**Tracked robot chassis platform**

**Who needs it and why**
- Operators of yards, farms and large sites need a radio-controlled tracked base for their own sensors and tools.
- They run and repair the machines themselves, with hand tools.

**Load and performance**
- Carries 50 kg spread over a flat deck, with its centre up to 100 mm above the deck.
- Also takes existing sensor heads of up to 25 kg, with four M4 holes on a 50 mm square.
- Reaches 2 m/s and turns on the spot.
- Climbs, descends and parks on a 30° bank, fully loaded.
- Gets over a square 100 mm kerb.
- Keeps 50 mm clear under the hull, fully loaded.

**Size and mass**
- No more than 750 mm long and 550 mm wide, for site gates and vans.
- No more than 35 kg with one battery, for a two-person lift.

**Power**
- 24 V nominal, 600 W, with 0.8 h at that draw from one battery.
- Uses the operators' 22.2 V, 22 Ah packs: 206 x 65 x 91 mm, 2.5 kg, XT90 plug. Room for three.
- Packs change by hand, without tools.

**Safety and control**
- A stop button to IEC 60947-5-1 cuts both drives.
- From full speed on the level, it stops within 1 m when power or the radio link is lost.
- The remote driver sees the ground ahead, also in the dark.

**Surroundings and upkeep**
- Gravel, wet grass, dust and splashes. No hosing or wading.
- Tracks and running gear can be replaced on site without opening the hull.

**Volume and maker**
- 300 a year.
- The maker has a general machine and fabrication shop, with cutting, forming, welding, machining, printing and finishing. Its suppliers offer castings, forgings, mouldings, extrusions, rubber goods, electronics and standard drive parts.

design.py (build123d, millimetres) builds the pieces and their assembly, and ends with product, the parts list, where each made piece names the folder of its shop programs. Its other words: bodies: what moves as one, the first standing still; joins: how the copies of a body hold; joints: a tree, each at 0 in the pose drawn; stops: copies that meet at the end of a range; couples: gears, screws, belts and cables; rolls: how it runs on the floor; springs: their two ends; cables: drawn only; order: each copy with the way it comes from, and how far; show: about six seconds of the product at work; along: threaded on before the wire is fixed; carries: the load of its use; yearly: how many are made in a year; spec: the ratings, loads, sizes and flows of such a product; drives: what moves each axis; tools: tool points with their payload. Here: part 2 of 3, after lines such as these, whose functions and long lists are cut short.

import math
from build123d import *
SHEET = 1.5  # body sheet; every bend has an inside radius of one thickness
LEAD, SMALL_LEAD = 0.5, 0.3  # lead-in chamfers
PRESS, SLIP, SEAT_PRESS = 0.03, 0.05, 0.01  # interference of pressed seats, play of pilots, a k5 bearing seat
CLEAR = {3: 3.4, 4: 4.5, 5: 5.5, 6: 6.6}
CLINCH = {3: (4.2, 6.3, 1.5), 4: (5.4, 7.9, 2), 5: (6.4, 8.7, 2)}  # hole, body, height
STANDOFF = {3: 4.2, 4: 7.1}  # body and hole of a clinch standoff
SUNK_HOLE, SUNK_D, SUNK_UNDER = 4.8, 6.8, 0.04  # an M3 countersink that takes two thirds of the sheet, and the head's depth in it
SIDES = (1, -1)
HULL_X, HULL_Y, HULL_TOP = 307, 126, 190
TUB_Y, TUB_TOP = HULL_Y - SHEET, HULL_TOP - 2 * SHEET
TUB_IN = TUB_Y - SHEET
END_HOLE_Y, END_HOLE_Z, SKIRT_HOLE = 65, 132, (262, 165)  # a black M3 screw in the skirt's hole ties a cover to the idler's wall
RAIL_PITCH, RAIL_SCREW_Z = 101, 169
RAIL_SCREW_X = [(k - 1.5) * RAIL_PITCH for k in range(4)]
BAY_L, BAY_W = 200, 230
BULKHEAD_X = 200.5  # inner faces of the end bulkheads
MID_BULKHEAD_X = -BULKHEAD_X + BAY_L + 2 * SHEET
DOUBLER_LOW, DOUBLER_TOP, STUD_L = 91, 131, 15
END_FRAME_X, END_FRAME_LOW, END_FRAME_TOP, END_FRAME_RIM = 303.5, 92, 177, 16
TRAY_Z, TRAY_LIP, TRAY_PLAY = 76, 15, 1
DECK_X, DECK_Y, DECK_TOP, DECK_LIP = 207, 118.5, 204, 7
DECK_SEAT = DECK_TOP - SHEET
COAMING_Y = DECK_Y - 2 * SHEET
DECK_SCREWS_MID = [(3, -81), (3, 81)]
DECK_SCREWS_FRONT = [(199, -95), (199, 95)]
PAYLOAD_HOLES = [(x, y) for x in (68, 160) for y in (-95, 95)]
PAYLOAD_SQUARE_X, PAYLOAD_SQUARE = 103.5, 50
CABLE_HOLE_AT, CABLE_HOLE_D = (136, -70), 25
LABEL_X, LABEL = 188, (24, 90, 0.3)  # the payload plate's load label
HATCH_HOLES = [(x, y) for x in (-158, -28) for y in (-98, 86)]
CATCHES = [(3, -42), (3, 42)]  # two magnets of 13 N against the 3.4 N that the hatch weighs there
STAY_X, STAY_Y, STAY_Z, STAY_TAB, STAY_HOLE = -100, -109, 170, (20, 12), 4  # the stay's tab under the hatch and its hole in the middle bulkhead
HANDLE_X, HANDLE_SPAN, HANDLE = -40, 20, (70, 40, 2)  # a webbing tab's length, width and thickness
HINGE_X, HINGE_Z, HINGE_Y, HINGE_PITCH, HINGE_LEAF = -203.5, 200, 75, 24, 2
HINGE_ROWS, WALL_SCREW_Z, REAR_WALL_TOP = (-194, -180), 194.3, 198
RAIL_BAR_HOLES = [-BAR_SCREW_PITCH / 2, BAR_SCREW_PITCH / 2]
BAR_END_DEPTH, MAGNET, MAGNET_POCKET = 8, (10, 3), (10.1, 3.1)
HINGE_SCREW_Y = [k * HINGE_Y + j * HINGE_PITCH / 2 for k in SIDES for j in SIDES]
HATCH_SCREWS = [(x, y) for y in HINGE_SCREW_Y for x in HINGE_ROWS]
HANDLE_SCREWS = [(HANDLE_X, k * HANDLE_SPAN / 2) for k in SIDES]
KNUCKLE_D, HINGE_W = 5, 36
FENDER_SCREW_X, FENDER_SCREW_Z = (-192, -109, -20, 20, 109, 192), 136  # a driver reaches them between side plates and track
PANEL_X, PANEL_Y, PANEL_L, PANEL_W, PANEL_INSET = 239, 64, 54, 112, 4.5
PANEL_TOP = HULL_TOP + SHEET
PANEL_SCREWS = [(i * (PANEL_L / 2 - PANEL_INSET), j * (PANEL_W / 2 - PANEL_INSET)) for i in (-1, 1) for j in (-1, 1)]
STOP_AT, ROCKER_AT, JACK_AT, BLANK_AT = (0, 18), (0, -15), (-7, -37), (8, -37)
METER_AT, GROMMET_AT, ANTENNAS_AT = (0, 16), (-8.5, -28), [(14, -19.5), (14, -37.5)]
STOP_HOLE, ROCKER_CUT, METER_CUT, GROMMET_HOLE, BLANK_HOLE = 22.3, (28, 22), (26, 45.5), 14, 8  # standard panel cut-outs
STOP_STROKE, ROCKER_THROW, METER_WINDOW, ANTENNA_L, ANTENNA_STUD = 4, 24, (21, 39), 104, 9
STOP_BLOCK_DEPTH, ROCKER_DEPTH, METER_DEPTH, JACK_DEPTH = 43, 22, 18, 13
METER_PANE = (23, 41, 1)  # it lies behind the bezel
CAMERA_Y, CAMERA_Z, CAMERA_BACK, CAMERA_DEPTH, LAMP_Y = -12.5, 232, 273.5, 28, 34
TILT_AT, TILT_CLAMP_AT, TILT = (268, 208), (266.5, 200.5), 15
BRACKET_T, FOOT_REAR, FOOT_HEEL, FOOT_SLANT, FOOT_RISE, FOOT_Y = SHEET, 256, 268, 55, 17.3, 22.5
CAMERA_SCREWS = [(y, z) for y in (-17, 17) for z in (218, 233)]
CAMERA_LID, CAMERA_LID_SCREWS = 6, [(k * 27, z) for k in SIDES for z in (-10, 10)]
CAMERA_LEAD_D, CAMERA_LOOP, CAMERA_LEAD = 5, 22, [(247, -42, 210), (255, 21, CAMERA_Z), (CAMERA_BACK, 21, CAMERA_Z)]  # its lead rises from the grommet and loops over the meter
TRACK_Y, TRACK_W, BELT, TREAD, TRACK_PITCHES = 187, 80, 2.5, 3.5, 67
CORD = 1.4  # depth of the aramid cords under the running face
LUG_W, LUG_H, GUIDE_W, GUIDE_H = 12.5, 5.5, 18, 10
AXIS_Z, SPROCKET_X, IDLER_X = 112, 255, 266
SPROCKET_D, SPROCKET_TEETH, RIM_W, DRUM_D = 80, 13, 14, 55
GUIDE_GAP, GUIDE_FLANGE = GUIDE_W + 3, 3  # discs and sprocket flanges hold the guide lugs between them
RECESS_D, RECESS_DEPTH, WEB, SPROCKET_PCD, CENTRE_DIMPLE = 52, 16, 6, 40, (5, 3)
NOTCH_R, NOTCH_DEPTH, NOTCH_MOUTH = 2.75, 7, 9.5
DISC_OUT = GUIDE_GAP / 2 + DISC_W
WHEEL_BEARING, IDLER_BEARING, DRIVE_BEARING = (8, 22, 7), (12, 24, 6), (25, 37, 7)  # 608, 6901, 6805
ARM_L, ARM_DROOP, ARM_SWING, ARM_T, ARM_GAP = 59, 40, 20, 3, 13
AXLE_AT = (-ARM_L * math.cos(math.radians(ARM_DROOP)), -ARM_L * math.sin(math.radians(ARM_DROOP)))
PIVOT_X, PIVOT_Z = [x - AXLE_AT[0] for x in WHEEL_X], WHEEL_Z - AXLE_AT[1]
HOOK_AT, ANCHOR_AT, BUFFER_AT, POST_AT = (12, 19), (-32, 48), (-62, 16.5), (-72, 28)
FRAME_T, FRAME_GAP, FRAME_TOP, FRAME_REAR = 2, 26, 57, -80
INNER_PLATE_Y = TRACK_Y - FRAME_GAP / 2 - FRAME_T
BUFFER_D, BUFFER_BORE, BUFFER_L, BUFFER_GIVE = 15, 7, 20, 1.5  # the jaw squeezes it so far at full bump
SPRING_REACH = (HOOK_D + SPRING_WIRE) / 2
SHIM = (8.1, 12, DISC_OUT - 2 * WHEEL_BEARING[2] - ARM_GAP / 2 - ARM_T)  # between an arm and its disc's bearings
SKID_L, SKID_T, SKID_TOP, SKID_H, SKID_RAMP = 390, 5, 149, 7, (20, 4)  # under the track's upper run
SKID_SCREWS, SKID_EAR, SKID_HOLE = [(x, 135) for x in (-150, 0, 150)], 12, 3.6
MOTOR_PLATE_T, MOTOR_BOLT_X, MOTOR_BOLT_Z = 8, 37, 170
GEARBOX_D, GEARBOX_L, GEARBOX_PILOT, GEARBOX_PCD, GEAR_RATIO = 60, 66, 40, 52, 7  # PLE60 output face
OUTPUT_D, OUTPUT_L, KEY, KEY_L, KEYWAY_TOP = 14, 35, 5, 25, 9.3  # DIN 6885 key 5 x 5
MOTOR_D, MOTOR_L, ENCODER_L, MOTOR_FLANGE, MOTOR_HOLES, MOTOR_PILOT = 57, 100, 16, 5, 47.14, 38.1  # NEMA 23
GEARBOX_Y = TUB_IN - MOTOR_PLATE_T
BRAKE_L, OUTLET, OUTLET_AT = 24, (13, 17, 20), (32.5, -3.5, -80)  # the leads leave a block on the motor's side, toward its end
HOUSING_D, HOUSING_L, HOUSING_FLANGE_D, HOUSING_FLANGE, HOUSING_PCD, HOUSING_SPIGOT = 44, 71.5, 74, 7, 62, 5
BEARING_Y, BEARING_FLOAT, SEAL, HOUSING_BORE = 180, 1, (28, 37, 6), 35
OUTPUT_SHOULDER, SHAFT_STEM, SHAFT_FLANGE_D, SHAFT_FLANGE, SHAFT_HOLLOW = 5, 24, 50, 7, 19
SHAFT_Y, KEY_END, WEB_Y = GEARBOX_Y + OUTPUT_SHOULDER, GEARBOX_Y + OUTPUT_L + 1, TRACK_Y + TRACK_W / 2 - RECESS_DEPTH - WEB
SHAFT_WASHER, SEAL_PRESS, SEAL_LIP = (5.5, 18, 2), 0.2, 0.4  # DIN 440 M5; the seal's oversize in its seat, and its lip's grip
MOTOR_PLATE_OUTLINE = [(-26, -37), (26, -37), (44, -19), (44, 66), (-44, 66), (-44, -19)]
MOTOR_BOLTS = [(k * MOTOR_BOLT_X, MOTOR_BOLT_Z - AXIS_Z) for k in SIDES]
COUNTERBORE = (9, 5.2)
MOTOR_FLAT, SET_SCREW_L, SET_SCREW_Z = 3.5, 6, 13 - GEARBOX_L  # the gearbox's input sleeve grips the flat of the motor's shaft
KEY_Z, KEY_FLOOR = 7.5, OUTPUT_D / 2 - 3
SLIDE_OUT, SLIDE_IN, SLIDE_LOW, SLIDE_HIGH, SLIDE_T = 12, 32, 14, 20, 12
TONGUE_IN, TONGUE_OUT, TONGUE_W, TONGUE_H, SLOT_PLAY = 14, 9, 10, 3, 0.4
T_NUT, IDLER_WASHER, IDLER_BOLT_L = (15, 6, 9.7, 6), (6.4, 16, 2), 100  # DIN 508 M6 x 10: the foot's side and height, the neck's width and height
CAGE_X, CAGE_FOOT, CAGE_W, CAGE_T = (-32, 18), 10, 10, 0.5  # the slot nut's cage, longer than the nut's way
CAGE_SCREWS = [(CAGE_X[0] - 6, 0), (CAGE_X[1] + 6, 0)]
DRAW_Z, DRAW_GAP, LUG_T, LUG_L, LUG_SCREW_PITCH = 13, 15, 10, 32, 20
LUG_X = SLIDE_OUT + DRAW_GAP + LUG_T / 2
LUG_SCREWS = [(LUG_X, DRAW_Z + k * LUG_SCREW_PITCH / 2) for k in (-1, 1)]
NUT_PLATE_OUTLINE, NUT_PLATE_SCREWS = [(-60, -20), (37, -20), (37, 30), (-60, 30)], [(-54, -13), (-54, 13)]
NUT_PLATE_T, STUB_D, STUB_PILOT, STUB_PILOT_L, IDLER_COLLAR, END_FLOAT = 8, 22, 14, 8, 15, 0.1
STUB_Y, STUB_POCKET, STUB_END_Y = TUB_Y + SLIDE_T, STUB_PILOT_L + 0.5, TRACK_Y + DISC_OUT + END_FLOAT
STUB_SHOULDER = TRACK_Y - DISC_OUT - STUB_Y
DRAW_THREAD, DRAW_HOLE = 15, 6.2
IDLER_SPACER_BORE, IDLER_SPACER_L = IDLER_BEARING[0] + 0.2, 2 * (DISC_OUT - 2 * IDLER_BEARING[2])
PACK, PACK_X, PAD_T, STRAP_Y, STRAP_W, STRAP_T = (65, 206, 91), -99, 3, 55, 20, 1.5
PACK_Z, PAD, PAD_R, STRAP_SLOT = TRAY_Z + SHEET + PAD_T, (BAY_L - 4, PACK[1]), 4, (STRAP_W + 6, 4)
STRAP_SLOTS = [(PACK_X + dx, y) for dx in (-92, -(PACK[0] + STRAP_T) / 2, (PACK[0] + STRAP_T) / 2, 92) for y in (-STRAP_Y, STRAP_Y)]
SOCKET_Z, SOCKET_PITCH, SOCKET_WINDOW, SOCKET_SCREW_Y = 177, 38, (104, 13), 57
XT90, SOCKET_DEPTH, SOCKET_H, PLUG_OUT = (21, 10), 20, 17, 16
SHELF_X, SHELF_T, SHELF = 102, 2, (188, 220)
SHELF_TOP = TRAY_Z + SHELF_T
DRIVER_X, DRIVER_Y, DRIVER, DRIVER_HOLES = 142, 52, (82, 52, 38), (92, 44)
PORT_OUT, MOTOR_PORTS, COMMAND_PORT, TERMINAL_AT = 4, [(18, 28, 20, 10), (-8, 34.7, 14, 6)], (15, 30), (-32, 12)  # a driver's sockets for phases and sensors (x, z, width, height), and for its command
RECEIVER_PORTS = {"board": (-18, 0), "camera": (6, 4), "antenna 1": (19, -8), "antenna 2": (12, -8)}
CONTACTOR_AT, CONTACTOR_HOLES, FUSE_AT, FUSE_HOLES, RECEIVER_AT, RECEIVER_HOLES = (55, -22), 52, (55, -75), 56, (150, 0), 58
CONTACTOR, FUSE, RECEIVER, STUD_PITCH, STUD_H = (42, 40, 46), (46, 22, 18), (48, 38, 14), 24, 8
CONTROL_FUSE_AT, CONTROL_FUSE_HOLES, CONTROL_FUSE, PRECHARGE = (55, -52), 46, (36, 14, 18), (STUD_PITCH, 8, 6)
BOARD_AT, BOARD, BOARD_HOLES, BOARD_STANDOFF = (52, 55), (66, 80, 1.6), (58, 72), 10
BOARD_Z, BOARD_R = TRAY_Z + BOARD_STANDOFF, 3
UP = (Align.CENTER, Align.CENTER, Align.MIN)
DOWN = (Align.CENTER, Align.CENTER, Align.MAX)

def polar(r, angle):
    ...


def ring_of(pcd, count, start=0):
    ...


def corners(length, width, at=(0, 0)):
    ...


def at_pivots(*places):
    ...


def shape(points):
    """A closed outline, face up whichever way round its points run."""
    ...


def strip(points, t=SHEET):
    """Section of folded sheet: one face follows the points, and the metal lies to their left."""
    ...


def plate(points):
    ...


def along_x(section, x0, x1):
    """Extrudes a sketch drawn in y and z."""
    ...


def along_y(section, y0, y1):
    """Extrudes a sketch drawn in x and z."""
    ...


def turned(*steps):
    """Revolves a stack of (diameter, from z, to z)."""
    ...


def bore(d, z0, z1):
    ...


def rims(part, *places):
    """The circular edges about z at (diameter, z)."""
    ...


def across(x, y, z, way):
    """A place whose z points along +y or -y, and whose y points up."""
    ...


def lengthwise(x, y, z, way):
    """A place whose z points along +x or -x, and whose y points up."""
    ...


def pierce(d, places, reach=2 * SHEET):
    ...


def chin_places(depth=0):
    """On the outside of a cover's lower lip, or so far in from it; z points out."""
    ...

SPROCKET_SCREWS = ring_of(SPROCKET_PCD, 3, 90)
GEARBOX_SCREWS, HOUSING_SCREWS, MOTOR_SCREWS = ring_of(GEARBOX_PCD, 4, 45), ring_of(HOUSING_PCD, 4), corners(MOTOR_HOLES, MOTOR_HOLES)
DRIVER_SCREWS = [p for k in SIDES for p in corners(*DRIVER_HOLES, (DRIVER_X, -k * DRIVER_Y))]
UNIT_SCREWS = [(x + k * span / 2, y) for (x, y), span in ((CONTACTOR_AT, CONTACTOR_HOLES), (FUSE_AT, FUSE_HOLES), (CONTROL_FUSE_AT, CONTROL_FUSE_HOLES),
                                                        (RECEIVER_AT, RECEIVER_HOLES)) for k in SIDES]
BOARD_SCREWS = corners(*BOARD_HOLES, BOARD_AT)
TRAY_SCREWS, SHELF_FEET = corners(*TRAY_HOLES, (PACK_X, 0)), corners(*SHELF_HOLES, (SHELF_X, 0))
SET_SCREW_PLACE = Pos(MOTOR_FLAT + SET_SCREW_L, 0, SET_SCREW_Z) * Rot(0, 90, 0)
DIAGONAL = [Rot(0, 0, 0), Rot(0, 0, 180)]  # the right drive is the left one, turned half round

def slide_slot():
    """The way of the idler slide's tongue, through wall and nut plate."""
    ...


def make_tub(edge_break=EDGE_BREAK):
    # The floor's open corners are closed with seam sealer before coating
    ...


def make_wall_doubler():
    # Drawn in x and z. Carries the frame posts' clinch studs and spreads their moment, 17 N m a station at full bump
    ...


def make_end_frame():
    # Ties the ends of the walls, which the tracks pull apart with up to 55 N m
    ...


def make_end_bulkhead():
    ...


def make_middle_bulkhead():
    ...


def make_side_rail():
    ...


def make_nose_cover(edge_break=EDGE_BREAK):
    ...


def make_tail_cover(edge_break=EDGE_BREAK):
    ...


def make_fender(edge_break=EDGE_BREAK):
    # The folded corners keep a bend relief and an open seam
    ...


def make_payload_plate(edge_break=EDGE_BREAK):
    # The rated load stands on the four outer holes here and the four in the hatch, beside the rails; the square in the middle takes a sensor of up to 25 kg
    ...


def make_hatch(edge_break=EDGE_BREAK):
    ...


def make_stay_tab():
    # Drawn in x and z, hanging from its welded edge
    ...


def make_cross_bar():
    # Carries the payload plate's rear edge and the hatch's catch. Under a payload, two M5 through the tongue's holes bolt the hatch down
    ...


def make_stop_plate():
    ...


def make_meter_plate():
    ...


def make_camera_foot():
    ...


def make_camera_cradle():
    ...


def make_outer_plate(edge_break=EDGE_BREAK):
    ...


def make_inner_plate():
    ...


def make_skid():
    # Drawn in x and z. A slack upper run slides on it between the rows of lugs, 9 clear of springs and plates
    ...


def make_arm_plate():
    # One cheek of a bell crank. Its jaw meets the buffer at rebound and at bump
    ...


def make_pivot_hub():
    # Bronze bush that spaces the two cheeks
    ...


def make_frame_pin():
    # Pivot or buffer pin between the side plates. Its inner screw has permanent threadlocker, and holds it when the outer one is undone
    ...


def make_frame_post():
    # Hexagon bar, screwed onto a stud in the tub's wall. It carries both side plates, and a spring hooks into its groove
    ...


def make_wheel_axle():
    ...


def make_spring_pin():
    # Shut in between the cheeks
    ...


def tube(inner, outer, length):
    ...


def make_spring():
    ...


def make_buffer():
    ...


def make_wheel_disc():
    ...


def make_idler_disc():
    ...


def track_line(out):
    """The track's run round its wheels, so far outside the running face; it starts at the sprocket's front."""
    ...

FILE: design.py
def track_stations():
    """One place a pitch on the running face; x runs along the track and y points into the loop."""
    edges = track_line(CORD)
    pitch, places, s = sum(e.length for e in edges) / TRACK_PITCHES, [], 0
    for edge in edges:
        while s < edge.length and len(places) < TRACK_PITCHES:
            way = edge.tangent_at(s / edge.length)
            places.append(Location(edge.position_at(s / edge.length), math.degrees(math.atan2(way.Y, way.X))) * Pos(0, CORD))
            s += pitch
        s -= edge.length
    return places


def make_track():
    # Bought
    half, root = TRACK_W / 2, 1
    with BuildPart() as pitch:
        with BuildSketch(Plane.XY.offset(half - LUG_W), Plane.XY.offset(-half)):
            shape([(-3.3, -root), (3.3, -root), (1.6, LUG_H), (-1.6, LUG_H)])
        extrude(amount=LUG_W)
        extrude(plate([(-3.2, -root), (3.2, -root), (1.2, GUIDE_H), (-1.2, GUIDE_H)]), amount=GUIDE_W / 2, both=True)
        along_x(plate([(root - BELT, -half + 1), (-BELT - TREAD, 11 - half), (-BELT - TREAD, half - 11), (root - BELT, half - 1)]), -2, 2)
    with BuildPart() as track:
        extrude(Face(Wire(track_line(BELT)), [Wire(track_line(0))]), amount=half, both=True)
        with Locations(*track_stations()):
            add(pitch.part)
    return track.part


def notch():
    """The gap for one drive lug, on the x axis."""
    centre, outside = SPROCKET_D / 2 - NOTCH_DEPTH + NOTCH_R, SPROCKET_D / 2 + 1
    lean = math.degrees(math.atan2(NOTCH_MOUTH / 2, outside - centre) - math.asin(NOTCH_R / math.hypot(NOTCH_MOUTH / 2, outside - centre)))
    dx, dy = polar(NOTCH_R, 90 + lean)
    return (outside, NOTCH_MOUTH / 2), (centre + dx, dy), centre


def make_sprocket():
    """z points outward from the middle of the track."""
    half, floor = TRACK_W / 2, TRACK_W / 2 - RECESS_DEPTH
    mouth, flank, centre = notch()
    rim, near, far = half - RIM_W, GUIDE_GAP / 2, GUIDE_GAP / 2 + GUIDE_FLANGE
    with BuildSketch() as gap:
        shape([mouth, flank, (flank[0], -flank[1]), (mouth[0], -mouth[1])])
        with Locations((centre, 0)):
            Circle(NOTCH_R)
    with BuildPart() as sprocket:
        turned((SPROCKET_D, -half, -rim), (DRUM_D, -rim, -far), (SPROCKET_D, -far, -near), (DRUM_D, -near, near),
               (SPROCKET_D, near, far), (DRUM_D, far, rim), (SPROCKET_D, rim, half))
        bore(RECESS_D, floor, half)
        bore(SHAFT_FLANGE_D, -half, floor - WEB)
        bore(CENTRE_DIMPLE[0], floor - CENTRE_DIMPLE[1], floor)
        chamfer(rims(sprocket, (RECESS_D, half), (SHAFT_FLANGE_D, -half)), LEAD)
        pierce(CLEAR[4], [(x, y, floor) for x, y in SPROCKET_SCREWS], WEB)
        with BuildSketch(Plane.XY.offset(-half), Plane.XY.offset(rim)):
            with PolarLocations(0, SPROCKET_TEETH, start_angle=180):
                add(gap.sketch)
        extrude(amount=RIM_W, mode=Mode.SUBTRACT)
    return sprocket.part


def make_drive_shaft():
    # z is the distance from the hull's middle. It lengthens the gearbox's shaft: the end screw clamps it to that shaft's shoulder, with 1 to spare under the washer.
    # The gearbox alone locates it; one floating bearing, under the middle of the track, takes the track's pull
    seat, shoulder, flange, pilot = DRIVE_BEARING[0] + SEAT_PRESS, BEARING_Y + DRIVE_BEARING[2], WEB_Y - SHAFT_FLANGE, SHAFT_FLANGE_D - SLIP
    with BuildPart() as shaft:
        turned((SHAFT_STEM, SHAFT_Y, BEARING_Y - 1), (seat, BEARING_Y - 1, shoulder), (SEAL[0], shoulder, flange), (pilot, flange, WEB_Y))  # 6805 seat
        bore(OUTPUT_D, SHAFT_Y, KEY_END)
        bore(SHAFT_HOLLOW, KEY_END, WEB_Y)
        chamfer(rims(shaft, (SHAFT_STEM, SHAFT_Y), (pilot, WEB_Y), (SEAL[0], shoulder)), LEAD)
        chamfer(rims(shaft, (OUTPUT_D, SHAFT_Y), (seat, BEARING_Y - 1)), SMALL_LEAD)
        with Locations((KEYWAY_TOP / 2, 0, SHAFT_Y)):
            Box(KEYWAY_TOP, KEY, KEY_END - SHAFT_Y, align=UP, mode=Mode.SUBTRACT)
        pierce(4, [(x, y, WEB_Y) for x, y in SPROCKET_SCREWS], SHAFT_FLANGE)
    return shaft.part


def make_bearing_housing():
    # z = 0 lies on the tub's wall
    seat, spigot = DRIVE_BEARING[1], GEARBOX_PILOT - SLIP
    with BuildPart() as housing:
        turned((spigot, -HOUSING_SPIGOT, 0), (HOUSING_FLANGE_D, 0, HOUSING_FLANGE), (HOUSING_D, HOUSING_FLANGE, HOUSING_L))
        bore(HOUSING_BORE, -HOUSING_SPIGOT, HOUSING_L)
        bore(seat, BEARING_Y - BEARING_FLOAT - TUB_Y, HOUSING_L)  # 6805 and seal seat
        chamfer(rims(housing, (spigot, -HOUSING_SPIGOT), (seat, HOUSING_L), (HOUSING_D, HOUSING_L), (HOUSING_FLANGE_D, HOUSING_FLANGE)), LEAD)
        pierce(CLEAR[5], HOUSING_SCREWS, HOUSING_FLANGE)
    return housing.part


def make_idler_spacer():
    with BuildPart() as sleeve:
        turned((IDLER_COLLAR, 0, IDLER_SPACER_L))
        bore(IDLER_SPACER_BORE, 0, IDLER_SPACER_L)
        chamfer(rims(sleeve, (IDLER_COLLAR, 0), (IDLER_COLLAR, IDLER_SPACER_L)), SMALL_LEAD)
    return sleeve.part


def make_motor_plate():
    # z = 0 lies on the inside of the tub's wall
    with BuildPart() as mount:
        extrude(plate(MOTOR_PLATE_OUTLINE), amount=-MOTOR_PLATE_T)
        fillet(mount.edges().filter_by(Axis.Z), 4)
        bore(GEARBOX_PILOT, -MOTOR_PLATE_T, 0)
        chamfer(rims(mount, (GEARBOX_PILOT, 0)), SMALL_LEAD)
        pierce(CLEAR[5], GEARBOX_SCREWS, MOTOR_PLATE_T)
        pierce(COUNTERBORE[0], GEARBOX_SCREWS, COUNTERBORE[1])
        pierce(5, HOUSING_SCREWS, MOTOR_PLATE_T)
        pierce(6, MOTOR_BOLTS, MOTOR_PLATE_T)
    return mount.part


def make_idler_slide():
    # z = 0 lies on the tub's wall, x points to the hull's nearer end; its tongue runs in the wall's slot
    with BuildPart() as slide:
        with BuildSketch():
            with Locations(((SLIDE_OUT - SLIDE_IN) / 2, (SLIDE_HIGH - SLIDE_LOW) / 2)):
                RectangleRounded(SLIDE_OUT + SLIDE_IN, SLIDE_HIGH + SLIDE_LOW, 4)
        extrude(amount=SLIDE_T)
        with BuildSketch():
            with Locations(((TONGUE_OUT - TONGUE_IN) / 2, 0)):
                RectangleRounded(TONGUE_OUT + TONGUE_IN, TONGUE_W, 2)
        extrude(amount=-TONGUE_H)
        bore(STUB_PILOT, SLIDE_T - STUB_POCKET, SLIDE_T)
        bore(CLEAR[6], -TONGUE_H, SLIDE_T)
        pierce(6, [Pos(SLIDE_OUT, DRAW_Z, SLIDE_T / 2) * Rot(0, 90, 0)], DRAW_THREAD)
        pierce(CLEAR[6], [Pos(-SLIDE_IN, DRAW_Z, SLIDE_T / 2) * Rot(0, 90, 0)], SLIDE_IN + SLIDE_OUT - DRAW_THREAD)
    return slide.part


def make_tension_lug():
    # The draw screw's head bears on it
    with BuildPart() as lug:
        Box(LUG_T, LUG_L, SLIDE_T, align=UP)
        pierce(CLEAR[5], [(0, k * LUG_SCREW_PITCH / 2) for k in SIDES], SLIDE_T)
        pierce(DRAW_HOLE, [Pos(0, 0, SLIDE_T / 2) * Rot(0, 90, 0)], LUG_T)
    return lug.part


def make_nut_plate():
    # Lies behind the wall, under the slot nut, and carries the idler's moment to the bulkhead and the end frame
    with BuildPart() as doubler:
        extrude(plate(NUT_PLATE_OUTLINE), amount=-NUT_PLATE_T)
        fillet(doubler.edges().filter_by(Axis.Z), 3)
        extrude(slide_slot(), amount=-NUT_PLATE_T, mode=Mode.SUBTRACT)
        pierce(5, LUG_SCREWS + NUT_PLATE_SCREWS, NUT_PLATE_T)
        pierce(3, CAGE_SCREWS, NUT_PLATE_T)
    return doubler.part


def make_nut_cage():
    # z = 0 lies on the nut plate. Folded 0.3 too shallow, it presses the slot nut to the plate, and keeps it there while the idler's screw is out
    (left, right), depth = CAGE_X, T_NUT[1]
    with BuildPart() as cage:
        along_y(strip([(right + CAGE_FOOT, 0), (right, 0), (right, -depth), (left, -depth), (left, 0), (left - CAGE_FOOT, 0)], CAGE_T), -CAGE_W / 2, CAGE_W / 2)
        pierce(CLEAR[3], CAGE_SCREWS)
    return cage.part


def make_idler_axle():
    # z = 0 lies on the slide. One M6 through it clamps the slide from outside: its 9 kN hold 2700 N, and the track pulls with 880
    seat, pilot = IDLER_BEARING[0], STUB_PILOT + PRESS
    shoulder, end = STUB_SHOULDER, STUB_END_Y - STUB_Y
    with BuildPart() as axle:
        turned((pilot, -STUB_PILOT_L, 0), (STUB_D, 0, shoulder - 1.5), (IDLER_COLLAR, shoulder - 1.5, shoulder), (seat, shoulder, end))  # 6901 seats
        bore(CLEAR[6], -STUB_PILOT_L, end)
        chamfer(rims(axle, (pilot, -STUB_PILOT_L), (STUB_D, shoulder - 1.5), (seat, end)), LEAD)
    return axle.part


# ---------------------------------------------------------------- battery bay and electrics

def strap_slots():
    with BuildSketch() as slots:
        with Locations(*STRAP_SLOTS):
            SlotOverall(*STRAP_SLOT, rotation=90)
    return slots.sketch


def make_battery_tray():
    # Stands on four standoffs, clear of the floor for the straps
    wide, lip_z = BAY_W / 2 + SHEET, TRAY_Z + TRAY_LIP
    with BuildPart() as tray:
        along_x(strip([(-wide, lip_z), (-wide, TRAY_Z), (wide, TRAY_Z), (wide, lip_z)]), TRAY_PLAY - BULKHEAD_X, MID_BULKHEAD_X - TRAY_PLAY)
        extrude(Plane.XY.offset(TRAY_Z) * strap_slots(), amount=SHEET, mode=Mode.SUBTRACT)
        pierce(CLEAR[4], [(x, y, TRAY_Z) for x, y in TRAY_SCREWS])
    return tray.part


def make_battery_pad():
    with BuildPart() as pad:
        with BuildSketch():
            with Locations((PACK_X, 0)):
                RectangleRounded(*PAD, PAD_R)
        extrude(amount=PAD_T)
        extrude(strap_slots(), amount=PAD_T, mode=Mode.SUBTRACT)
    return pad.part


def make_electrics_shelf():
    # Aluminium, to spread the drivers' heat
    with BuildPart() as shelf:
        with BuildSketch():
            with Locations((SHELF_X, 0)):
                RectangleRounded(*SHELF, 5)
        extrude(amount=SHELF_T)
        pierce(CLINCH[3][0], DRIVER_SCREWS + UNIT_SCREWS)
        pierce(STANDOFF[3], BOARD_SCREWS)
        pierce(CLEAR[4], SHELF_FEET)
    return shelf.part


def make_control_board():
    with BuildPart() as board:
        with BuildSketch():
            RectangleRounded(*BOARD[:2], BOARD_R)
            with Locations(*corners(*BOARD_HOLES)):
                Circle(3.2 / 2, mode=Mode.SUBTRACT)
        extrude(amount=BOARD[2])
    return board.part


# ---------------------------------------------------------------- standard parts

def hex_socket(flats, top, depth):
    with BuildSketch(Plane.XY.offset(top)) as socket:
        RegularPolygon(flats / 2, 6, major_radius=False)
    extrude(socket.sketch, amount=-depth, mode=Mode.SUBTRACT)


def cap_screw(d, length):
    """ISO 4762"""
    head, key = {3: (5.5, 2.5), 4: (7, 3), 5: (8.5, 4), 6: (10, 5)}[d]
    with BuildPart() as screw:
        turned((d, -length, 0), (head, 0, d))
        chamfer(rims(screw, (head, d)), d / 10)
        hex_socket(key, d, 0.55 * d)
    return screw.part


def button_screw(d, length):
    """ISO 7380"""
    head, key = {3: (5.7, 2), 4: (7.6, 2.5), 5: (9.5, 3), 6: (10.5, 4)}[d]
    with BuildPart() as screw:
        turned((d, -length, 0), (head, 0, 0.55 * d))
        fillet(rims(screw, (head, 0.55 * d)), 0.45 * d)
        hex_socket(key, 0.55 * d, 0.35 * d)
    return screw.part


def sunk_screw(d, length):
    """ISO 10642 M3"""
    with BuildPart() as screw:
        revolve(Plane.XZ * plate([(0, 0), (1.12 * d, 0), (d / 2, -0.62 * d), (d / 2, -length), (0, -length)]), Axis.Z)
        hex_socket(2, 0, 1.3)
    return screw.part


def set_screw(d, length):
    """ISO 4026 M4"""
    with BuildPart() as screw:
        turned((d, -length, 0))
        chamfer(rims(screw, (d, -length)), 0.45)
        hex_socket(2, 0, 2.3)
    return screw.part


def make_slot_nut():
    # z = 0 is the face of its foot that bears
    side, foot, neck, height = T_NUT
    with BuildPart() as piece:
        Box(side, side, foot, align=DOWN)
        Box(side, neck, height, align=UP)
        bore(6, -foot, height)
    return piece.part


def nut(d, flats, height):
    with BuildPart() as piece:
        with BuildSketch():
            RegularPolygon(flats / 2, 6, major_radius=False)
            Circle(d / 2, mode=Mode.SUBTRACT)
        extrude(amount=height)
    return piece.part


def clinch_nut(d):
    hole, body, height = CLINCH[d]
    with BuildPart() as piece:
        turned((hole, -0.9, 0), (body, 0, height))
        bore(d, -0.9, height)
    return piece.part


def bearing_rings(size):
    inner, outer, width = size
    split = inner + 0.32 * (outer - inner)
    return tube(inner, split, width), tube(split + 0.5, outer, width)


def grommet(hole, inner, outer, grip=None):
    """The panel lies between z = -SHEET and z = 0. Below it, the bore may close in to grip a cable."""
    with BuildPart() as ring:
        turned((outer, -SHEET - 2, -SHEET), (hole, -SHEET, 0), (outer, 0, 2))
        bore(inner, -SHEET, 2)
        bore(grip or inner, -SHEET - 2, -SHEET)
        fillet(rims(ring, (outer, 2), (outer, -SHEET - 2)), 1.5)
    return ring.part


# ---------------------------------------------------------------- bought units


def make_gearbox():
    # z = 0 is the output face
    with BuildPart() as case:
        turned((GEARBOX_D, 22 - GEARBOX_L, 0), (GEARBOX_PILOT - 0.02, 0, 3))
        with BuildSketch(Plane.XY.offset(-GEARBOX_L)):
            RectangleRounded(GEARBOX_D, GEARBOX_D, 5)
        extrude(amount=22)
        bore(17.1, -12, 3)
        bore(44, -42, -12)
        bore(20.1, -GEARBOX_L, -42)
        bore(MOTOR_PILOT + 0.05, -GEARBOX_L, 2.5 - GEARBOX_L)
        with Locations(SET_SCREW_PLACE):
            Cylinder(3, GEARBOX_D / 2, align=UP, mode=Mode.SUBTRACT)
        pierce(5, GEARBOX_SCREWS, 10)
        pierce(4, [(x, y, -GEARBOX_L) for x, y in MOTOR_SCREWS], 10)
    return case.part


def make_gearbox_output():
    with BuildPart() as output:
        turned((40, -34, -12.1), (17, -12.1, OUTPUT_SHOULDER), (OUTPUT_D - 0.02, OUTPUT_SHOULDER, OUTPUT_L))
        chamfer(rims(output, (OUTPUT_D - 0.02, OUTPUT_L)), LEAD)
        with BuildSketch(Plane.YZ.offset(KEY_FLOOR)):
            with Locations((0, KEY_Z + KEY_L / 2)):
                SlotOverall(KEY_L, KEY - PRESS, rotation=90)  # DIN 6885 keyway, P9
        extrude(amount=KEY, mode=Mode.SUBTRACT)
        bore(5, OUTPUT_L - 12.5, OUTPUT_L)
    return output.part


def make_gearbox_input():
    with BuildPart() as sun:
        turned((20, 4 - GEARBOX_L, -41.9), (26, -41.9, -34.5))
        bore(8, 4 - GEARBOX_L, 23 - GEARBOX_L)
        pierce(4, [SET_SCREW_PLACE], SET_SCREW_L + 0.5)
    return sun.part


def make_key():
    with BuildPart() as key:
        with BuildSketch(Plane.YZ.offset(KEY_FLOOR)):
            with Locations((0, KEY_Z + KEY_L / 2)):
                SlotOverall(KEY_L, KEY, rotation=90)
        extrude(amount=KEY)
    return key.part


def make_motor():
    # z = 0 is the flange's face; the brake sits behind the stator, and the encoder under the end cap
    end = -MOTOR_L - BRAKE_L
    with BuildPart() as case:
        turned((44, end - ENCODER_L, end), (MOTOR_D - 1, end, -MOTOR_L), (MOTOR_D, -MOTOR_L, 0), (MOTOR_PILOT, 0, 1.6))
        with BuildSketch():
            RectangleRounded(MOTOR_D, MOTOR_D, 4)
        extrude(amount=-MOTOR_FLANGE)
        with Locations(OUTLET_AT):
            Box(*OUTLET, align=UP)
        pierce(CLEAR[4], MOTOR_SCREWS, MOTOR_FLANGE)
        bore(8.1, end - 8, 1.6)
        bore(29, 12 - MOTOR_L, -12)
    return case.part


def make_motor_rotor():
    with BuildPart() as rotor:
        turned((8, -MOTOR_L - BRAKE_L - 7, 12.1 - MOTOR_L), (28, 12.1 - MOTOR_L, -12.1), (8, -12.1, 21))
        with Locations((MOTOR_FLAT + 0.5, 0, 3)):
            Box(1, 6, 18, align=UP, mode=Mode.SUBTRACT)
    return rotor.part


def make_hinge_base():
    # The hinge's axis is y
    with BuildPart() as leaf:
        Box(HINGE_LEAF, HINGE_W, 11, align=(Align.MAX, Align.CENTER, Align.MAX))
        Cylinder(KNUCKLE_D / 2, HINGE_W, rotation=(90, 0, 0))
        Cylinder(KNUCKLE_D / 2 + 0.3, HINGE_W / 2 + 0.2, rotation=(90, 0, 0), mode=Mode.SUBTRACT)
        Cylinder(1.2, HINGE_W, rotation=(90, 0, 0))
        pierce(CLINCH[3][0], [lengthwise(0, k * HINGE_PITCH / 2, WALL_SCREW_Z - HINGE_Z, 1) for k in SIDES])
    return leaf.part


def make_hinge_leaf():
    top = DECK_SEAT - HINGE_Z
    with BuildPart() as leaf:
        with Locations((3, 0, top)):
            Box(26, HINGE_W, HINGE_LEAF, align=(Align.MIN, Align.CENTER, Align.MAX))
        with Locations((0, 0, top)):
            Box(3, HINGE_W / 2, HINGE_LEAF, align=(Align.MIN, Align.CENTER, Align.MAX))
        Cylinder(KNUCKLE_D / 2, HINGE_W / 2, rotation=(90, 0, 0))
        Cylinder(1.25, HINGE_W, rotation=(90, 0, 0), mode=Mode.SUBTRACT)
        pierce(CLEAR[3], [(x - HINGE_X, k * HINGE_PITCH / 2, top) for x in HINGE_ROWS for k in SIDES])
    return leaf.part


def make_handle():
    # A webbing tab, screwed down at its front end, that lies flat under a load
    length, width, thickness = HANDLE
    with BuildPart() as handle:
        with BuildSketch():
            with Locations((10 - length / 2, 0)):
                RectangleRounded(length, width, 3)
            with Locations(*[(0, k * HANDLE_SPAN / 2) for k in SIDES]):
                Circle(CLEAR[4] / 2, mode=Mode.SUBTRACT)
        extrude(amount=thickness)
    return handle.part


def make_stop_collar():
    with BuildPart() as collar:  # 22 mm control unit to IEC 60947-5-1
        turned((22, -14, 0), (29, 0, 12))
        bore(14.1, -11, 12)
        bore(17, -11, STOP_STROKE - 8)
    return collar.part


def make_stop_head():
    with BuildPart() as head:
        turned((16, STOP_STROKE - 10, STOP_STROKE - 8), (14, STOP_STROKE - 8, 12 + STOP_STROKE), (30, 12 + STOP_STROKE, 27), (40, 27, 34))
        fillet(rims(head, (40, 34)), 3)
        fillet(rims(head, (40, 27)), 1)
        with BuildSketch(Plane.XY.offset(34)):
            for start in (0, 120, 240):
                with BuildLine(mode=Mode.PRIVATE) as arrow:
                    CenterArc((0, 0), 13, start, 80)
                SlotArc(arrow.wire(), 1.2)
        extrude(amount=-0.4, mode=Mode.SUBTRACT)
    return head.part

def make_stop_block():
    with BuildPart() as block:
        with Locations((0, 0, -SHEET)):
            Box(30, 34, STOP_BLOCK_DEPTH - SHEET, align=DOWN)
        bore(22, -15, 0)
    return block.part


def snap_in(cut, bezel, rise, depth):
    """A panel unit's case: bezel, body, and a barb on each end wall."""
    with BuildPart() as case:
        with BuildSketch():
            RectangleRounded(*bezel, 1.5)
        extrude(amount=rise)
        Box(cut[0] - 0.2, cut[1] - 0.2, depth, align=DOWN)
        for k in SIDES:
            along_x(plate([(k * (cut[1] / 2 - 0.1), -SHEET), (k * (cut[1] / 2 + 0.5), -SHEET), (k * (cut[1] / 2 - 0.1), -SHEET - 5)]), -4, 4)
    return case.part


def make_rocker_case():
    blank = snap_in(ROCKER_CUT, (31, 25), 2.5, ROCKER_DEPTH)
    with BuildPart() as case:
        add(blank)
        with Locations((0, 0, Vector(5, 0, -3).rotate(Axis.Y, ROCKER_THROW / 2).Z)):
            Box(25, 19.4, 9, align=UP, mode=Mode.SUBTRACT)
        Cylinder(1.3, 21, rotation=(90, 0, 0), mode=Mode.SUBTRACT)
    return case.part


def make_rocker():
    """Drawn in its middle position; it sits switched on."""
    with BuildPart() as rocker:
        along_y(plate([(-11, 5.2), (0, 3.6), (11, 5.2), (11.6, -1), (5, -3), (-5, -3), (-11.6, -1)]), -9.5, 9.5)
        Cylinder(1.25, 20.8, rotation=(90, 0, 0))
    return rocker.part


def make_meter():
    blank = snap_in(METER_CUT, (29, 48), 2, METER_DEPTH)
    with BuildPart() as case:
        add(blank)
        with Locations((0, 0, 0.5)):
            Box(*METER_WINDOW, 2, align=UP, mode=Mode.SUBTRACT)
            Box(*METER_PANE, align=UP, mode=Mode.SUBTRACT)
    return case.part


def make_meter_window():
    with BuildPart() as window:
        Box(*METER_PANE, align=UP)
    return window.part


def make_jack():
    with BuildPart() as jack:
        turned((6.5, -JACK_DEPTH, -8), (8, -8, 0), (10, 0, 2))
        bore(5.6, -7, 2)
    return jack.part


def make_dust_cap():
    with BuildPart() as cap:
        turned((5.6, -2, 2), (11, 2, 4.5))
        with BuildSketch(Plane.XZ):
            with Locations((-9.6, 3.5)):
                SlotOverall(9, 6)
                SlotOverall(7, 4, mode=Mode.SUBTRACT)
        extrude(amount=1.5, both=True)
    return cap.part


def make_blanking_plug():
    with BuildPart() as plug:
        turned((BLANK_HOLE + 1, -SHEET - 2, -SHEET), (BLANK_HOLE, -SHEET, 0), (11, 0, 1.2))
        chamfer(rims(plug, (BLANK_HOLE + 1, -SHEET - 2), (11, 1.2)), 0.8)
    return plug.part


def deck_plug(hole, head):
    """z = 0 is the deck's top."""
    with BuildPart() as plug:
        turned((hole + 1, -SHEET - 2, -SHEET), (hole, -SHEET, 0), (head, 0, 1.2))
    return plug.part


def make_antenna():
    with BuildPart() as antenna:
        turned((6, -ANTENNA_STUD, 0), (12, 0, 3), (8, 3, ANTENNA_L))
        fillet(rims(antenna, (8, ANTENNA_L)), 3.5)
        chamfer(rims(antenna, (12, 3)), 1)
    return antenna.part


def make_camera():
    """z is the line of sight, from the back of the case."""
    with BuildPart() as case:
        with BuildSketch() as outline:
            SlotCenterToCenter(2 * LAMP_Y, 32)
            shape([(-29, -16), (-21, -19), (21, -19), (29, -16), (29, 16), (21, 19), (-21, 19), (-29, 16)])
        extrude(amount=CAMERA_DEPTH)
        chamfer(case.faces().sort_by(Axis.Z)[-1].edges(), 1.5)
        with BuildSketch(Plane.XY.offset(CAMERA_LID)):  # the back cover's seam
            Rectangle(4 * LAMP_Y, 2 * LAMP_Y)
            offset(outline.sketch, -0.5, kind=Kind.INTERSECTION, mode=Mode.SUBTRACT)
        extrude(amount=0.5, mode=Mode.SUBTRACT)
        pierce(4.5, CAMERA_LID_SCREWS, 1.5)
        with Locations(*CAMERA_LID_SCREWS):  # the heads of the cover's screws
            with Locations((0, 0, 0.3)):
                Cylinder(1.8, 1.2, align=UP)
            for turn in (0, 90):
                Box(2.2, 0.5, 1, rotation=(0, 0, turn), align=UP, mode=Mode.SUBTRACT)
        with Locations((0, 0, CAMERA_DEPTH)):
            Cylinder(9, 10, align=UP)
        pierce(13, [(0, 0, CAMERA_DEPTH + 10)], 2)
        pierce(24, [(k * LAMP_Y, 0, CAMERA_DEPTH) for k in SIDES], 2)
        pierce(3, [(y, z - CAMERA_Z) for y, z in CAMERA_SCREWS], 8)
    return case.part


def lens(d, height):
    with BuildPart() as glass:
        turned((d, 0, height))
        fillet(rims(glass, (d, height)), height - 1)
    return glass.part


def make_pack():
    with BuildPart() as pack:
        Box(*PACK, align=UP)
        fillet(pack.edges().filter_by(Axis.Y), 3)
    return pack.part


def make_strap():
    # Round the pack and under the tray's floor
    height = PACK_Z + PACK[2] - TRAY_Z
    with BuildPart() as strap:
        with BuildSketch(Plane.XZ):
            with Locations((0, height / 2)):
                RectangleRounded(PACK[0] + 2 * STRAP_T, height + 2 * STRAP_T, 3)
                RectangleRounded(PACK[0], height, 1.5, mode=Mode.SUBTRACT)
        extrude(amount=STRAP_W / 2, both=True)
    return strap.part


def make_socket_block():
    # Three XT90 sockets in parallel; z = 0 lies on the bulkhead
    with BuildPart() as block:
        Box(2 * SOCKET_SCREW_Y + 10, SOCKET_H, SOCKET_DEPTH, align=UP)
        with BuildSketch():
            with GridLocations(SOCKET_PITCH, 0, 3, 1):
                add(xt90(PRESS))
        extrude(amount=12, mode=Mode.SUBTRACT)
        pierce(3, [(k * SOCKET_SCREW_Y, 0) for k in SIDES], 8)
    return block.part


def xt90(grip=0):
    with BuildSketch() as keyed:
        Rectangle(*(side - grip for side in XT90))
        chamfer(keyed.vertices().group_by(Axis.X)[-1], 3)
    return keyed.sketch


def make_pack_plug():
    with BuildPart() as plug:
        extrude(Plane.XY.offset(-PLUG_OUT) * xt90(), amount=PLUG_OUT + 12)
    return plug.part


def footed(size, span, rows=(0,)):
    # A unit's case on a base with screw ears
    with BuildPart() as unit:
        Box(span + 8, size[1], 3, align=UP)
        Box(*size, align=UP)
        fillet(unit.edges().filter_by(Axis.Z), 2)
        pierce(CLEAR[3], [(k * span / 2, y) for k in SIDES for y in rows])
    return unit.part


def with_studs(size, span):
    case = footed(size, span)
    with BuildPart() as unit:
        add(case)
        with Locations(*[(k * STUD_PITCH / 2, 0, size[2]) for k in SIDES]):
            Cylinder(5, STUD_H, align=UP)
    return unit.part


def make_contactor():
    case = with_studs(CONTACTOR, CONTACTOR_HOLES)
    with BuildPart() as contactor:  # the precharge resistor bridges its studs
        add(case)
        with Locations((0, 0, CONTACTOR[2])):
            Box(*PRECHARGE, align=UP)
    return contactor.part


def make_driver():
    case = footed(DRIVER, DRIVER_HOLES[0], [k * DRIVER_HOLES[1] / 2 for k in SIDES])
    with BuildPart() as driver:
        add(case)
        with Locations((10, 0, DRIVER[2])):
            with GridLocations(6, 0, 9, 1):
                Box(3, DRIVER[1] - 12, 5, align=DOWN, mode=Mode.SUBTRACT)
        for x, z, width, height in MOTOR_PORTS:
            with Locations((x, 0, z)):
                Box(width, DRIVER[1] + 2 * PORT_OUT, height)
        with Locations((-DRIVER[0] / 2, *COMMAND_PORT)):
            Box(2 * PORT_OUT, 8, 6)
        with Locations(*[(TERMINAL_AT[0], k * TERMINAL_AT[1], DRIVER[2]) for k in SIDES]):
            Cylinder(4.5, STUD_H, align=UP)
    return driver.part


def make_receiver():
    case = footed(RECEIVER, RECEIVER_HOLES)
    with BuildPart() as receiver:
        add(case)
        with Locations(*[(x, y, RECEIVER[2]) for x, y in RECEIVER_PORTS.values()]):
            Cylinder(3.2, PORT_OUT, align=UP)
    return receiver.part


# ---------------------------------------------------------------- places

STATIONS = [(side, x) for side in SIDES for x in PIVOT_X]
FLAT = Rot(90, 0, 0)  # a piece drawn in x and z
STOP_PANEL, METER_PANEL = Pos(-PANEL_X, PANEL_Y, PANEL_TOP), Pos(PANEL_X, -PANEL_Y, PANEL_TOP)
CAMERA_PLACE = lengthwise(CAMERA_BACK, CAMERA_Y, CAMERA_Z, 1)
BULKHEADS = [lengthwise(-BULKHEAD_X - SHEET, 0, 0, 1), lengthwise(BULKHEAD_X + SHEET, 0, 0, -1), lengthwise(MID_BULKHEAD_X, 0, 0, 1)]
SOCKET_PLACE = lengthwise(MID_BULKHEAD_X + SHEET, 0, SOCKET_Z, 1)


def on_arms(at, *offsets):
    """On every station, so far to each side of the track's middle; z points away from that middle."""
    return [across(x + at[0], side * (TRACK_Y + dy), PIVOT_Z + at[1], side if dy >= 0 else -side) for side, x in STATIONS for dy in offsets]


def on_walls(y, way, spots):
    """At (x, z) on both sides; z points outward (way 1) or inward (way -1)."""
    return [across(x, side * y, z, side * way) for side in SIDES for x, z in spots]


def on_drives(y, spots=((0, 0),), way=1):
    return [turn * across(SPROCKET_X, y, AXIS_Z, 1) * Pos(p) * Rot(0, 90 - 90 * way, 0) for turn in DIAGONAL for p in spots]


def on_idlers(y, spots=((0, 0),), way=1):
    return [turn * across(-IDLER_X, y, AXIS_Z, 1) * Pos(p) * Rot(0, 90 - 90 * way, 0) for turn in DIAGONAL for p in spots]


def on_idler_ends(out):
    return [turn * across(-IDLER_X, TRACK_Y + k * out, AXIS_Z, k) for turn in DIAGONAL for k in SIDES]


def spring_ends(side, x):
    hook, anchor = (Vector(x + dx, side * TRACK_Y, PIVOT_Z + dz) for dx, dz in (HOOK_AT, ANCHOR_AT))
    way = (anchor - hook).normalized()
    return hook - way * SPRING_REACH, anchor + way * SPRING_REACH


def under(places, depth=0):
    return [p * Pos(0, 0, -depth) * Rot(180, 0, 0) for p in places]


def twice(places, width):
    """A disc's two bearings, the one at z = 0 first."""
    return [p * Pos(0, 0, -depth) for p in places for depth in (width, 2 * width)]


def sunk(places, depth):
    return [p * Pos(0, 0, -depth) for p in places]


WHEEL_ENDS, IDLER_ENDS = on_arms(AXLE_AT, DISC_OUT, -DISC_OUT), on_idler_ends(DISC_OUT)
POSTS, PINS = at_pivots(ANCHOR_AT, POST_AT), at_pivots((0, 0), BUFFER_AT)
RAIL_SPOTS, FENDER_SPOTS = [(x, RAIL_SCREW_Z) for x in RAIL_SCREW_X], [(x, FENDER_SCREW_Z) for x in FENDER_SCREW_X]
PANEL_SPOTS = [panel * Pos(p) for panel in (STOP_PANEL, METER_PANEL) for p in PANEL_SCREWS]
TILT_SPOTS = [across(x, CAMERA_Y + side * (FOOT_Y + BRACKET_T), z, side) for side in SIDES for x, z in (TILT_AT, TILT_CLAMP_AT)]
TRAY_SPOTS = [Pos(x, y, TRAY_Z + SHEET) for x, y in TRAY_SCREWS] + [Pos(x, y, SHELF_TOP) for x, y in SHELF_FEET]
HINGE_SPOTS, HATCH_SPOTS = [lengthwise(-DECK_X, y, WALL_SCREW_Z, -1) for y in HINGE_SCREW_Y], [Pos(x, y, DECK_TOP) for x, y in HATCH_SCREWS]
SKIRT_SPOTS = [turn * across(SKIRT_HOLE[0], -HULL_Y, SKIRT_HOLE[1], -1) for turn in DIAGONAL]
CHIN_SPOTS = [turn * p for turn in DIAGONAL for p in chin_places()]
DRAW_SPOTS = [p * Rot(0, 90, 0) for p in on_idlers(TUB_Y + SLIDE_T / 2, [(LUG_X + LUG_T / 2, DRAW_Z)])]
SPRING_WAY = (ANCHOR_AT[1] - HOOK_AT[1], 0, HOOK_AT[0] - ANCHOR_AT[0])  # across a spring, in the plane of its hooks
HINGES = [Pos(HINGE_X, k * HINGE_Y, HINGE_Z) for k in SIDES]
SENSOR_HOLES = [(PAYLOAD_SQUARE_X + x, y) for x, y in ring_of(PAYLOAD_SQUARE * math.sqrt(2), 4)]
PLUG_SPOTS = [Pos(x, y, DECK_TOP) for x, y in PAYLOAD_HOLES + SENSOR_HOLES + HATCH_HOLES]  # the hatch's four come last
SKIDS = [(side, k) for side in SIDES for k in SIDES]  # the outer one first; each lies on the far face of its plate
SKID_SPOTS = [across(x, side * (TRACK_Y + k * (FRAME_GAP / 2 + FRAME_T + SKID_T)), z, side * k) for side, k in SKIDS for x, z in SKID_SCREWS]

if __name__ == "__main__":
    wheel_inner, wheel_outer = bearing_rings(WHEEL_BEARING)
    idler_inner, idler_outer = bearing_rings(IDLER_BEARING)
    drive_inner, drive_outer = bearing_rings(DRIVE_BEARING)

    def put(piece, places):
        return [place * piece for place in places]

    assembly = Compound(children=[
        Pos(0, 0, 0) * make_tub(),  # Tub-1
        *put(make_wall_doubler(), [Pos(0, side * (TUB_IN - SHEET / 2), 0) * FLAT for side in SIDES]),  # Wall doubler
        *put(make_end_frame(), [turn * lengthwise(END_FRAME_X, 0, (END_FRAME_LOW + END_FRAME_TOP) / 2, 1) for turn in DIAGONAL]),  # End frame
        *put(make_end_bulkhead(), BULKHEADS[:2]),  # End bulkhead
        BULKHEADS[2] * make_middle_bulkhead(),  # Middle bulkhead-1
        *put(make_side_rail(), DIAGONAL),  # Side rail
        DIAGONAL[0] * make_nose_cover(),  # Nose cover-1
        DIAGONAL[1] * make_tail_cover(),  # Tail cover-1
        *put(make_fender(), DIAGONAL),  # Fender
        Pos(0, 0, 0) * make_payload_plate(),  # Payload plate-1
        Pos(0, 0, 0) * make_hatch(),  # Hatch-1
        Pos(STAY_X, STAY_Y, DECK_SEAT) * FLAT * make_stay_tab(),  # Stay tab-1
        Pos(0, 0, DECK_SEAT) * make_cross_bar(),  # Cross bar-1
        *put(clinch_nut(5), on_walls(TUB_IN, -1, RAIL_SPOTS)),  # Rail nut
        *put(cap_screw(5, 8), on_walls(HULL_Y, 1, RAIL_SPOTS)),  # Rail screw
        *put(clinch_nut(5), on_walls(TUB_IN, -1, FENDER_SPOTS)),  # Fender nut
        *put(button_screw(5, 8), on_walls(TUB_Y + SHEET, 1, FENDER_SPOTS)),  # Fender screw
        *put(clinch_nut(3), under(CHIN_SPOTS, 2 * SHEET)),  # Chin nut
        *put(sunk_screw(3, 6), sunk(CHIN_SPOTS, SUNK_UNDER)),  # Chin screw
        *put(clinch_nut(3), under(SKIRT_SPOTS, 2 * SHEET)),  # Skirt nut
        *put(button_screw(3, 6), SKIRT_SPOTS),  # Skirt screw
        *put(cap_screw(6, 12), on_drives(HULL_Y, MOTOR_BOLTS)),  # Cover bolt
        *put(cap_screw(3, 8), on_walls(COAMING_Y, 1, [(x, WALL_SCREW_Z) for x in RAIL_BAR_HOLES])),  # Bar screw
        *put(clinch_nut(5), under([Pos(x, y, DECK_SEAT) for x, y in DECK_SCREWS_FRONT], SHEET)),  # Deck nut
        *put(cap_screw(5, 8), [Pos(x, y, DECK_TOP) for x, y in DECK_SCREWS_MID + DECK_SCREWS_FRONT]),  # Deck screw
        *put(Cylinder(MAGNET[0] / 2, MAGNET[1], align=UP), [Pos(x, y, DECK_SEAT - MAGNET_POCKET[1]) for x, y in CATCHES]),  # Magnet
        *put(make_hinge_base(), HINGES),  # Hinge base
        *put(make_hinge_leaf(), HINGES),  # Hinge leaf
        *put(cap_screw(3, 6), HINGE_SPOTS),  # Hinge screw
        *put(clinch_nut(3), under(HINGE_SPOTS, SHEET + HINGE_LEAF)),  # Hinge nut
        *put(cap_screw(3, 8), HATCH_SPOTS),  # Hatch screw
        *put(nut(3, 5.5, 4), under(HATCH_SPOTS, SHEET + HINGE_LEAF)),  # Hatch nut
        Pos(HANDLE_X, 0, DECK_TOP) * make_handle(),  # Handle-1
        *put(button_screw(4, 10), [Pos(x, y, DECK_TOP + HANDLE[2]) for x, y in HANDLE_SCREWS]),  # Handle screw
        *put(nut(4, 7, 5), under([Pos(x, y, DECK_SEAT) for x, y in HANDLE_SCREWS])),  # Handle nut
        *put(deck_plug(CLEAR[4], 8), PLUG_SPOTS),  # Deck plug
        Pos(*CABLE_HOLE_AT, DECK_TOP) * deck_plug(CABLE_HOLE_D, 30),  # Cable plug-1
        Pos(LABEL_X, 0, DECK_TOP) * Box(*LABEL, align=UP),  # Load label-1

        *put(make_frame_post(), on_walls(TUB_Y, 1, POSTS)),  # Frame post
        *put(Cylinder(6 / 2, STUD_L, align=UP), on_walls(TUB_IN - SHEET, 1, POSTS)),  # Post stud
        *put(make_inner_plate(), [Pos(0, side * (INNER_PLATE_Y + FRAME_T / 2), 0) * FLAT for side in SIDES]),  # Inner plate
        *put(make_outer_plate(), [Pos(0, side * (TRACK_Y + (FRAME_GAP + FRAME_T) / 2), 0) * FLAT for side in SIDES]),  # Outer plate
        *put(make_skid(), [Pos(0, side * (TRACK_Y + k * (FRAME_GAP / 2 + FRAME_T + SKID_T / 2)), 0) * FLAT for side, k in SKIDS]),  # Skid
        *put(clinch_nut(3), under(SKID_SPOTS, SKID_T + FRAME_T)),  # Skid nut
        *put(button_screw(3, 10), SKID_SPOTS),  # Skid screw
        *put(make_frame_pin(), on_walls(TRACK_Y, 1, PINS)),  # Frame pin
        *put(make_buffer(), on_walls(TRACK_Y - BUFFER_L / 2, 1, at_pivots(BUFFER_AT))),  # Buffer
        *put(button_screw(4, 8), on_walls(INNER_PLATE_Y, -1, PINS)),  # Pin screw
        *put(cap_screw(4, 8), on_walls(TRACK_Y + FRAME_GAP / 2 + FRAME_T, 1, PINS + POSTS)),  # Plate screw
        *put(make_arm_plate(), [Pos(x, side * (TRACK_Y + k * (ARM_GAP + ARM_T) / 2), PIVOT_Z) * FLAT for side, x in STATIONS for k in SIDES]),  # Arm plate
        *put(make_pivot_hub(), on_arms((0, 0), 0)),  # Pivot hub
        *put(make_wheel_axle(), on_arms(AXLE_AT, 0)),  # Wheel axle
        *put(make_spring_pin(), on_arms(HOOK_AT, 0)),  # Spring pin
        *put(make_spring(), [Plane(a, x_dir=SPRING_WAY, z_dir=b - a).location for a, b in (spring_ends(*s) for s in STATIONS)]),  # Spring
        *put(tube(*SHIM), on_arms(AXLE_AT, ARM_GAP / 2 + ARM_T, -ARM_GAP / 2 - ARM_T)),  # Shim
        *put(make_wheel_disc(), WHEEL_ENDS),  # Wheel disc
        *put(wheel_inner, twice(WHEEL_ENDS, WHEEL_BEARING[2])),  # Wheel bearing inner
        *put(wheel_outer, twice(WHEEL_ENDS, WHEEL_BEARING[2])),  # Wheel bearing outer
        *put(tube(5.3, 10, 1), WHEEL_ENDS),  # Wheel washer
        *put(cap_screw(5, 10), sunk(WHEEL_ENDS, -1)),  # Wheel screw

        *put(make_track(), [turn * Pos(0, TRACK_Y, 0) * FLAT for turn in DIAGONAL]),  # Track
        *put(make_sprocket(), on_drives(TRACK_Y)),  # Sprocket
        *put(cap_screw(4, 12), on_drives(WEB_Y + WEB, SPROCKET_SCREWS)),  # Sprocket screw
        *put(make_drive_shaft(), on_drives(0)),  # Drive shaft
        *put(make_bearing_housing(), on_drives(TUB_Y)),  # Bearing housing
        *put(cap_screw(5, 16), on_drives(TUB_Y + HOUSING_FLANGE, HOUSING_SCREWS)),  # Housing screw
        *put(drive_inner, on_drives(BEARING_Y)),  # Drive bearing inner
        *put(drive_outer, on_drives(BEARING_Y)),  # Drive bearing outer
        *put(tube(SEAL[0] - SEAL_LIP, SEAL[1] + SEAL_PRESS, SEAL[2]), on_drives(TUB_Y + HOUSING_L - SEAL[2] - LEAD)),  # Shaft seal
        *put(tube(*SHAFT_WASHER), on_drives(KEY_END)),  # Shaft washer
        *put(cap_screw(5, 12), on_drives(KEY_END + SHAFT_WASHER[2])),  # Shaft screw
        *put(make_motor_plate(), on_drives(TUB_IN)),  # Motor plate
        *put(make_gearbox(), on_drives(GEARBOX_Y)),  # Gearbox
        *put(make_gearbox_output(), on_drives(GEARBOX_Y)),  # Gearbox output
        *put(make_gearbox_input(), on_drives(GEARBOX_Y)),  # Gearbox input
        *put(make_key(), on_drives(GEARBOX_Y)),  # Key
        *put(cap_screw(5, 10), on_drives(TUB_IN - COUNTERBORE[1], GEARBOX_SCREWS)),  # Gearbox screw
        *put(make_motor(), on_drives(GEARBOX_Y - GEARBOX_L)),  # Motor
        *put(make_motor_rotor(), on_drives(GEARBOX_Y - GEARBOX_L)),  # Motor rotor
        *put(set_screw(4, SET_SCREW_L), [p * SET_SCREW_PLACE for p in on_drives(GEARBOX_Y)]),  # Set screw
        *put(cap_screw(4, 12), on_drives(GEARBOX_Y - GEARBOX_L - MOTOR_FLANGE, MOTOR_SCREWS, -1)),  # Motor screw

        *put(make_nut_plate(), on_idlers(TUB_IN)),  # Nut plate
        *put(button_screw(5, 10), on_idlers(TUB_Y, NUT_PLATE_SCREWS)),  # Nut plate screw
        *put(make_tension_lug(), on_idlers(TUB_Y, [(LUG_X, DRAW_Z)])),  # Tension lug
        *put(cap_screw(5, 20), on_idlers(STUB_Y, LUG_SCREWS)),  # Lug screw
        *put(make_idler_slide(), on_idlers(TUB_Y)),  # Idler slide
        *put(make_slot_nut(), on_idlers(TUB_IN - NUT_PLATE_T)),  # Slot nut
        *put(make_nut_cage(), on_idlers(TUB_IN - NUT_PLATE_T)),  # Nut cage
        *put(button_screw(3, 6), on_idlers(TUB_IN - NUT_PLATE_T - CAGE_T, CAGE_SCREWS, -1)),  # Cage screw
        *put(button_screw(6, 50), DRAW_SPOTS),  # Draw screw
        *put(nut(6, 10, 7), under(DRAW_SPOTS, LUG_T + 0.15)),  # Draw nut
        *put(make_idler_axle(), on_idlers(STUB_Y)),  # Idler axle
        *put(make_idler_disc(), IDLER_ENDS),  # Idler disc
        *put(idler_inner, twice(IDLER_ENDS, IDLER_BEARING[2])),  # Idler bearing inner
        *put(idler_outer, twice(IDLER_ENDS, IDLER_BEARING[2])),  # Idler bearing outer
        *put(make_idler_spacer(), on_idlers(TRACK_Y - IDLER_SPACER_L / 2)),  # Idler spacer
        *put(tube(*IDLER_WASHER), on_idlers(STUB_END_Y)),  # Idler washer
        *put(cap_screw(6, IDLER_BOLT_L), on_idlers(STUB_END_Y + IDLER_WASHER[2])),  # Idler screw

        STOP_PANEL * Pos(0, 0, -SHEET) * make_stop_plate(),  # Stop plate-1
        METER_PANEL * Pos(0, 0, -SHEET) * make_meter_plate(),  # Meter plate-1
        *put(clinch_nut(3), under(PANEL_SPOTS, 2 * SHEET)),  # Panel nut
        *put(sunk_screw(3, 6), sunk(PANEL_SPOTS[:-1], SUNK_UNDER)),  # Panel screw
        STOP_PANEL * Pos(STOP_AT) * make_stop_collar(),  # Stop collar-1
        STOP_PANEL * Pos(STOP_AT) * make_stop_head(),  # Stop head-1
        STOP_PANEL * Pos(STOP_AT) * make_stop_block(),  # Stop contact block-1
        STOP_PANEL * Pos(ROCKER_AT) * make_rocker_case(),  # Rocker case-1
        STOP_PANEL * Pos(ROCKER_AT) * Rot(0, -ROCKER_THROW / 2, 0) * make_rocker(),  # Rocker-1
        STOP_PANEL * Pos(JACK_AT) * make_jack(),  # Charge socket-1
        STOP_PANEL * Pos(*JACK_AT, -SHEET) * Rot(180, 0, 30) * nut(8, 13, 4),  # Socket nut-1
        STOP_PANEL * Pos(JACK_AT) * make_dust_cap(),  # Dust cap-1
        STOP_PANEL * Pos(BLANK_AT) * make_blanking_plug(),  # Blanking plug-1
        METER_PANEL * Pos(METER_AT) * make_meter(),  # Meter-1
        METER_PANEL * Pos(*METER_AT, 0.5) * make_meter_window(),  # Meter window-1
        METER_PANEL * Pos(GROMMET_AT) * grommet(GROMMET_HOLE, 10, 19, CAMERA_LEAD_D),  # Camera grommet-1
        *put(make_antenna(), [METER_PANEL * Pos(p) for p in ANTENNAS_AT]),  # Antenna
        *put(nut(6, 10, 3.2), under([METER_PANEL * Pos(p) * Rot(0, 0, 30) for p in ANTENNAS_AT], SHEET)),  # Antenna nut
        Pos(0, CAMERA_Y, 0) * make_camera_foot(),  # Camera foot-1
        PANEL_SPOTS[-1] * Pos(0, 0, BRACKET_T) * cap_screw(3, 8),  # Foot screw-1
        Pos(0, CAMERA_Y, 0) * make_camera_cradle(),  # Camera cradle-1
        *put(cap_screw(3, 8), TILT_SPOTS),  # Tilt screw
        *put(nut(3, 5.5, 4), under(TILT_SPOTS, 2 * BRACKET_T)),  # Tilt nut
        CAMERA_PLACE * make_camera(),  # Camera-1
        CAMERA_PLACE * Pos(0, 0, CAMERA_DEPTH + 8) * lens(13, 1.8),  # Camera lens-1
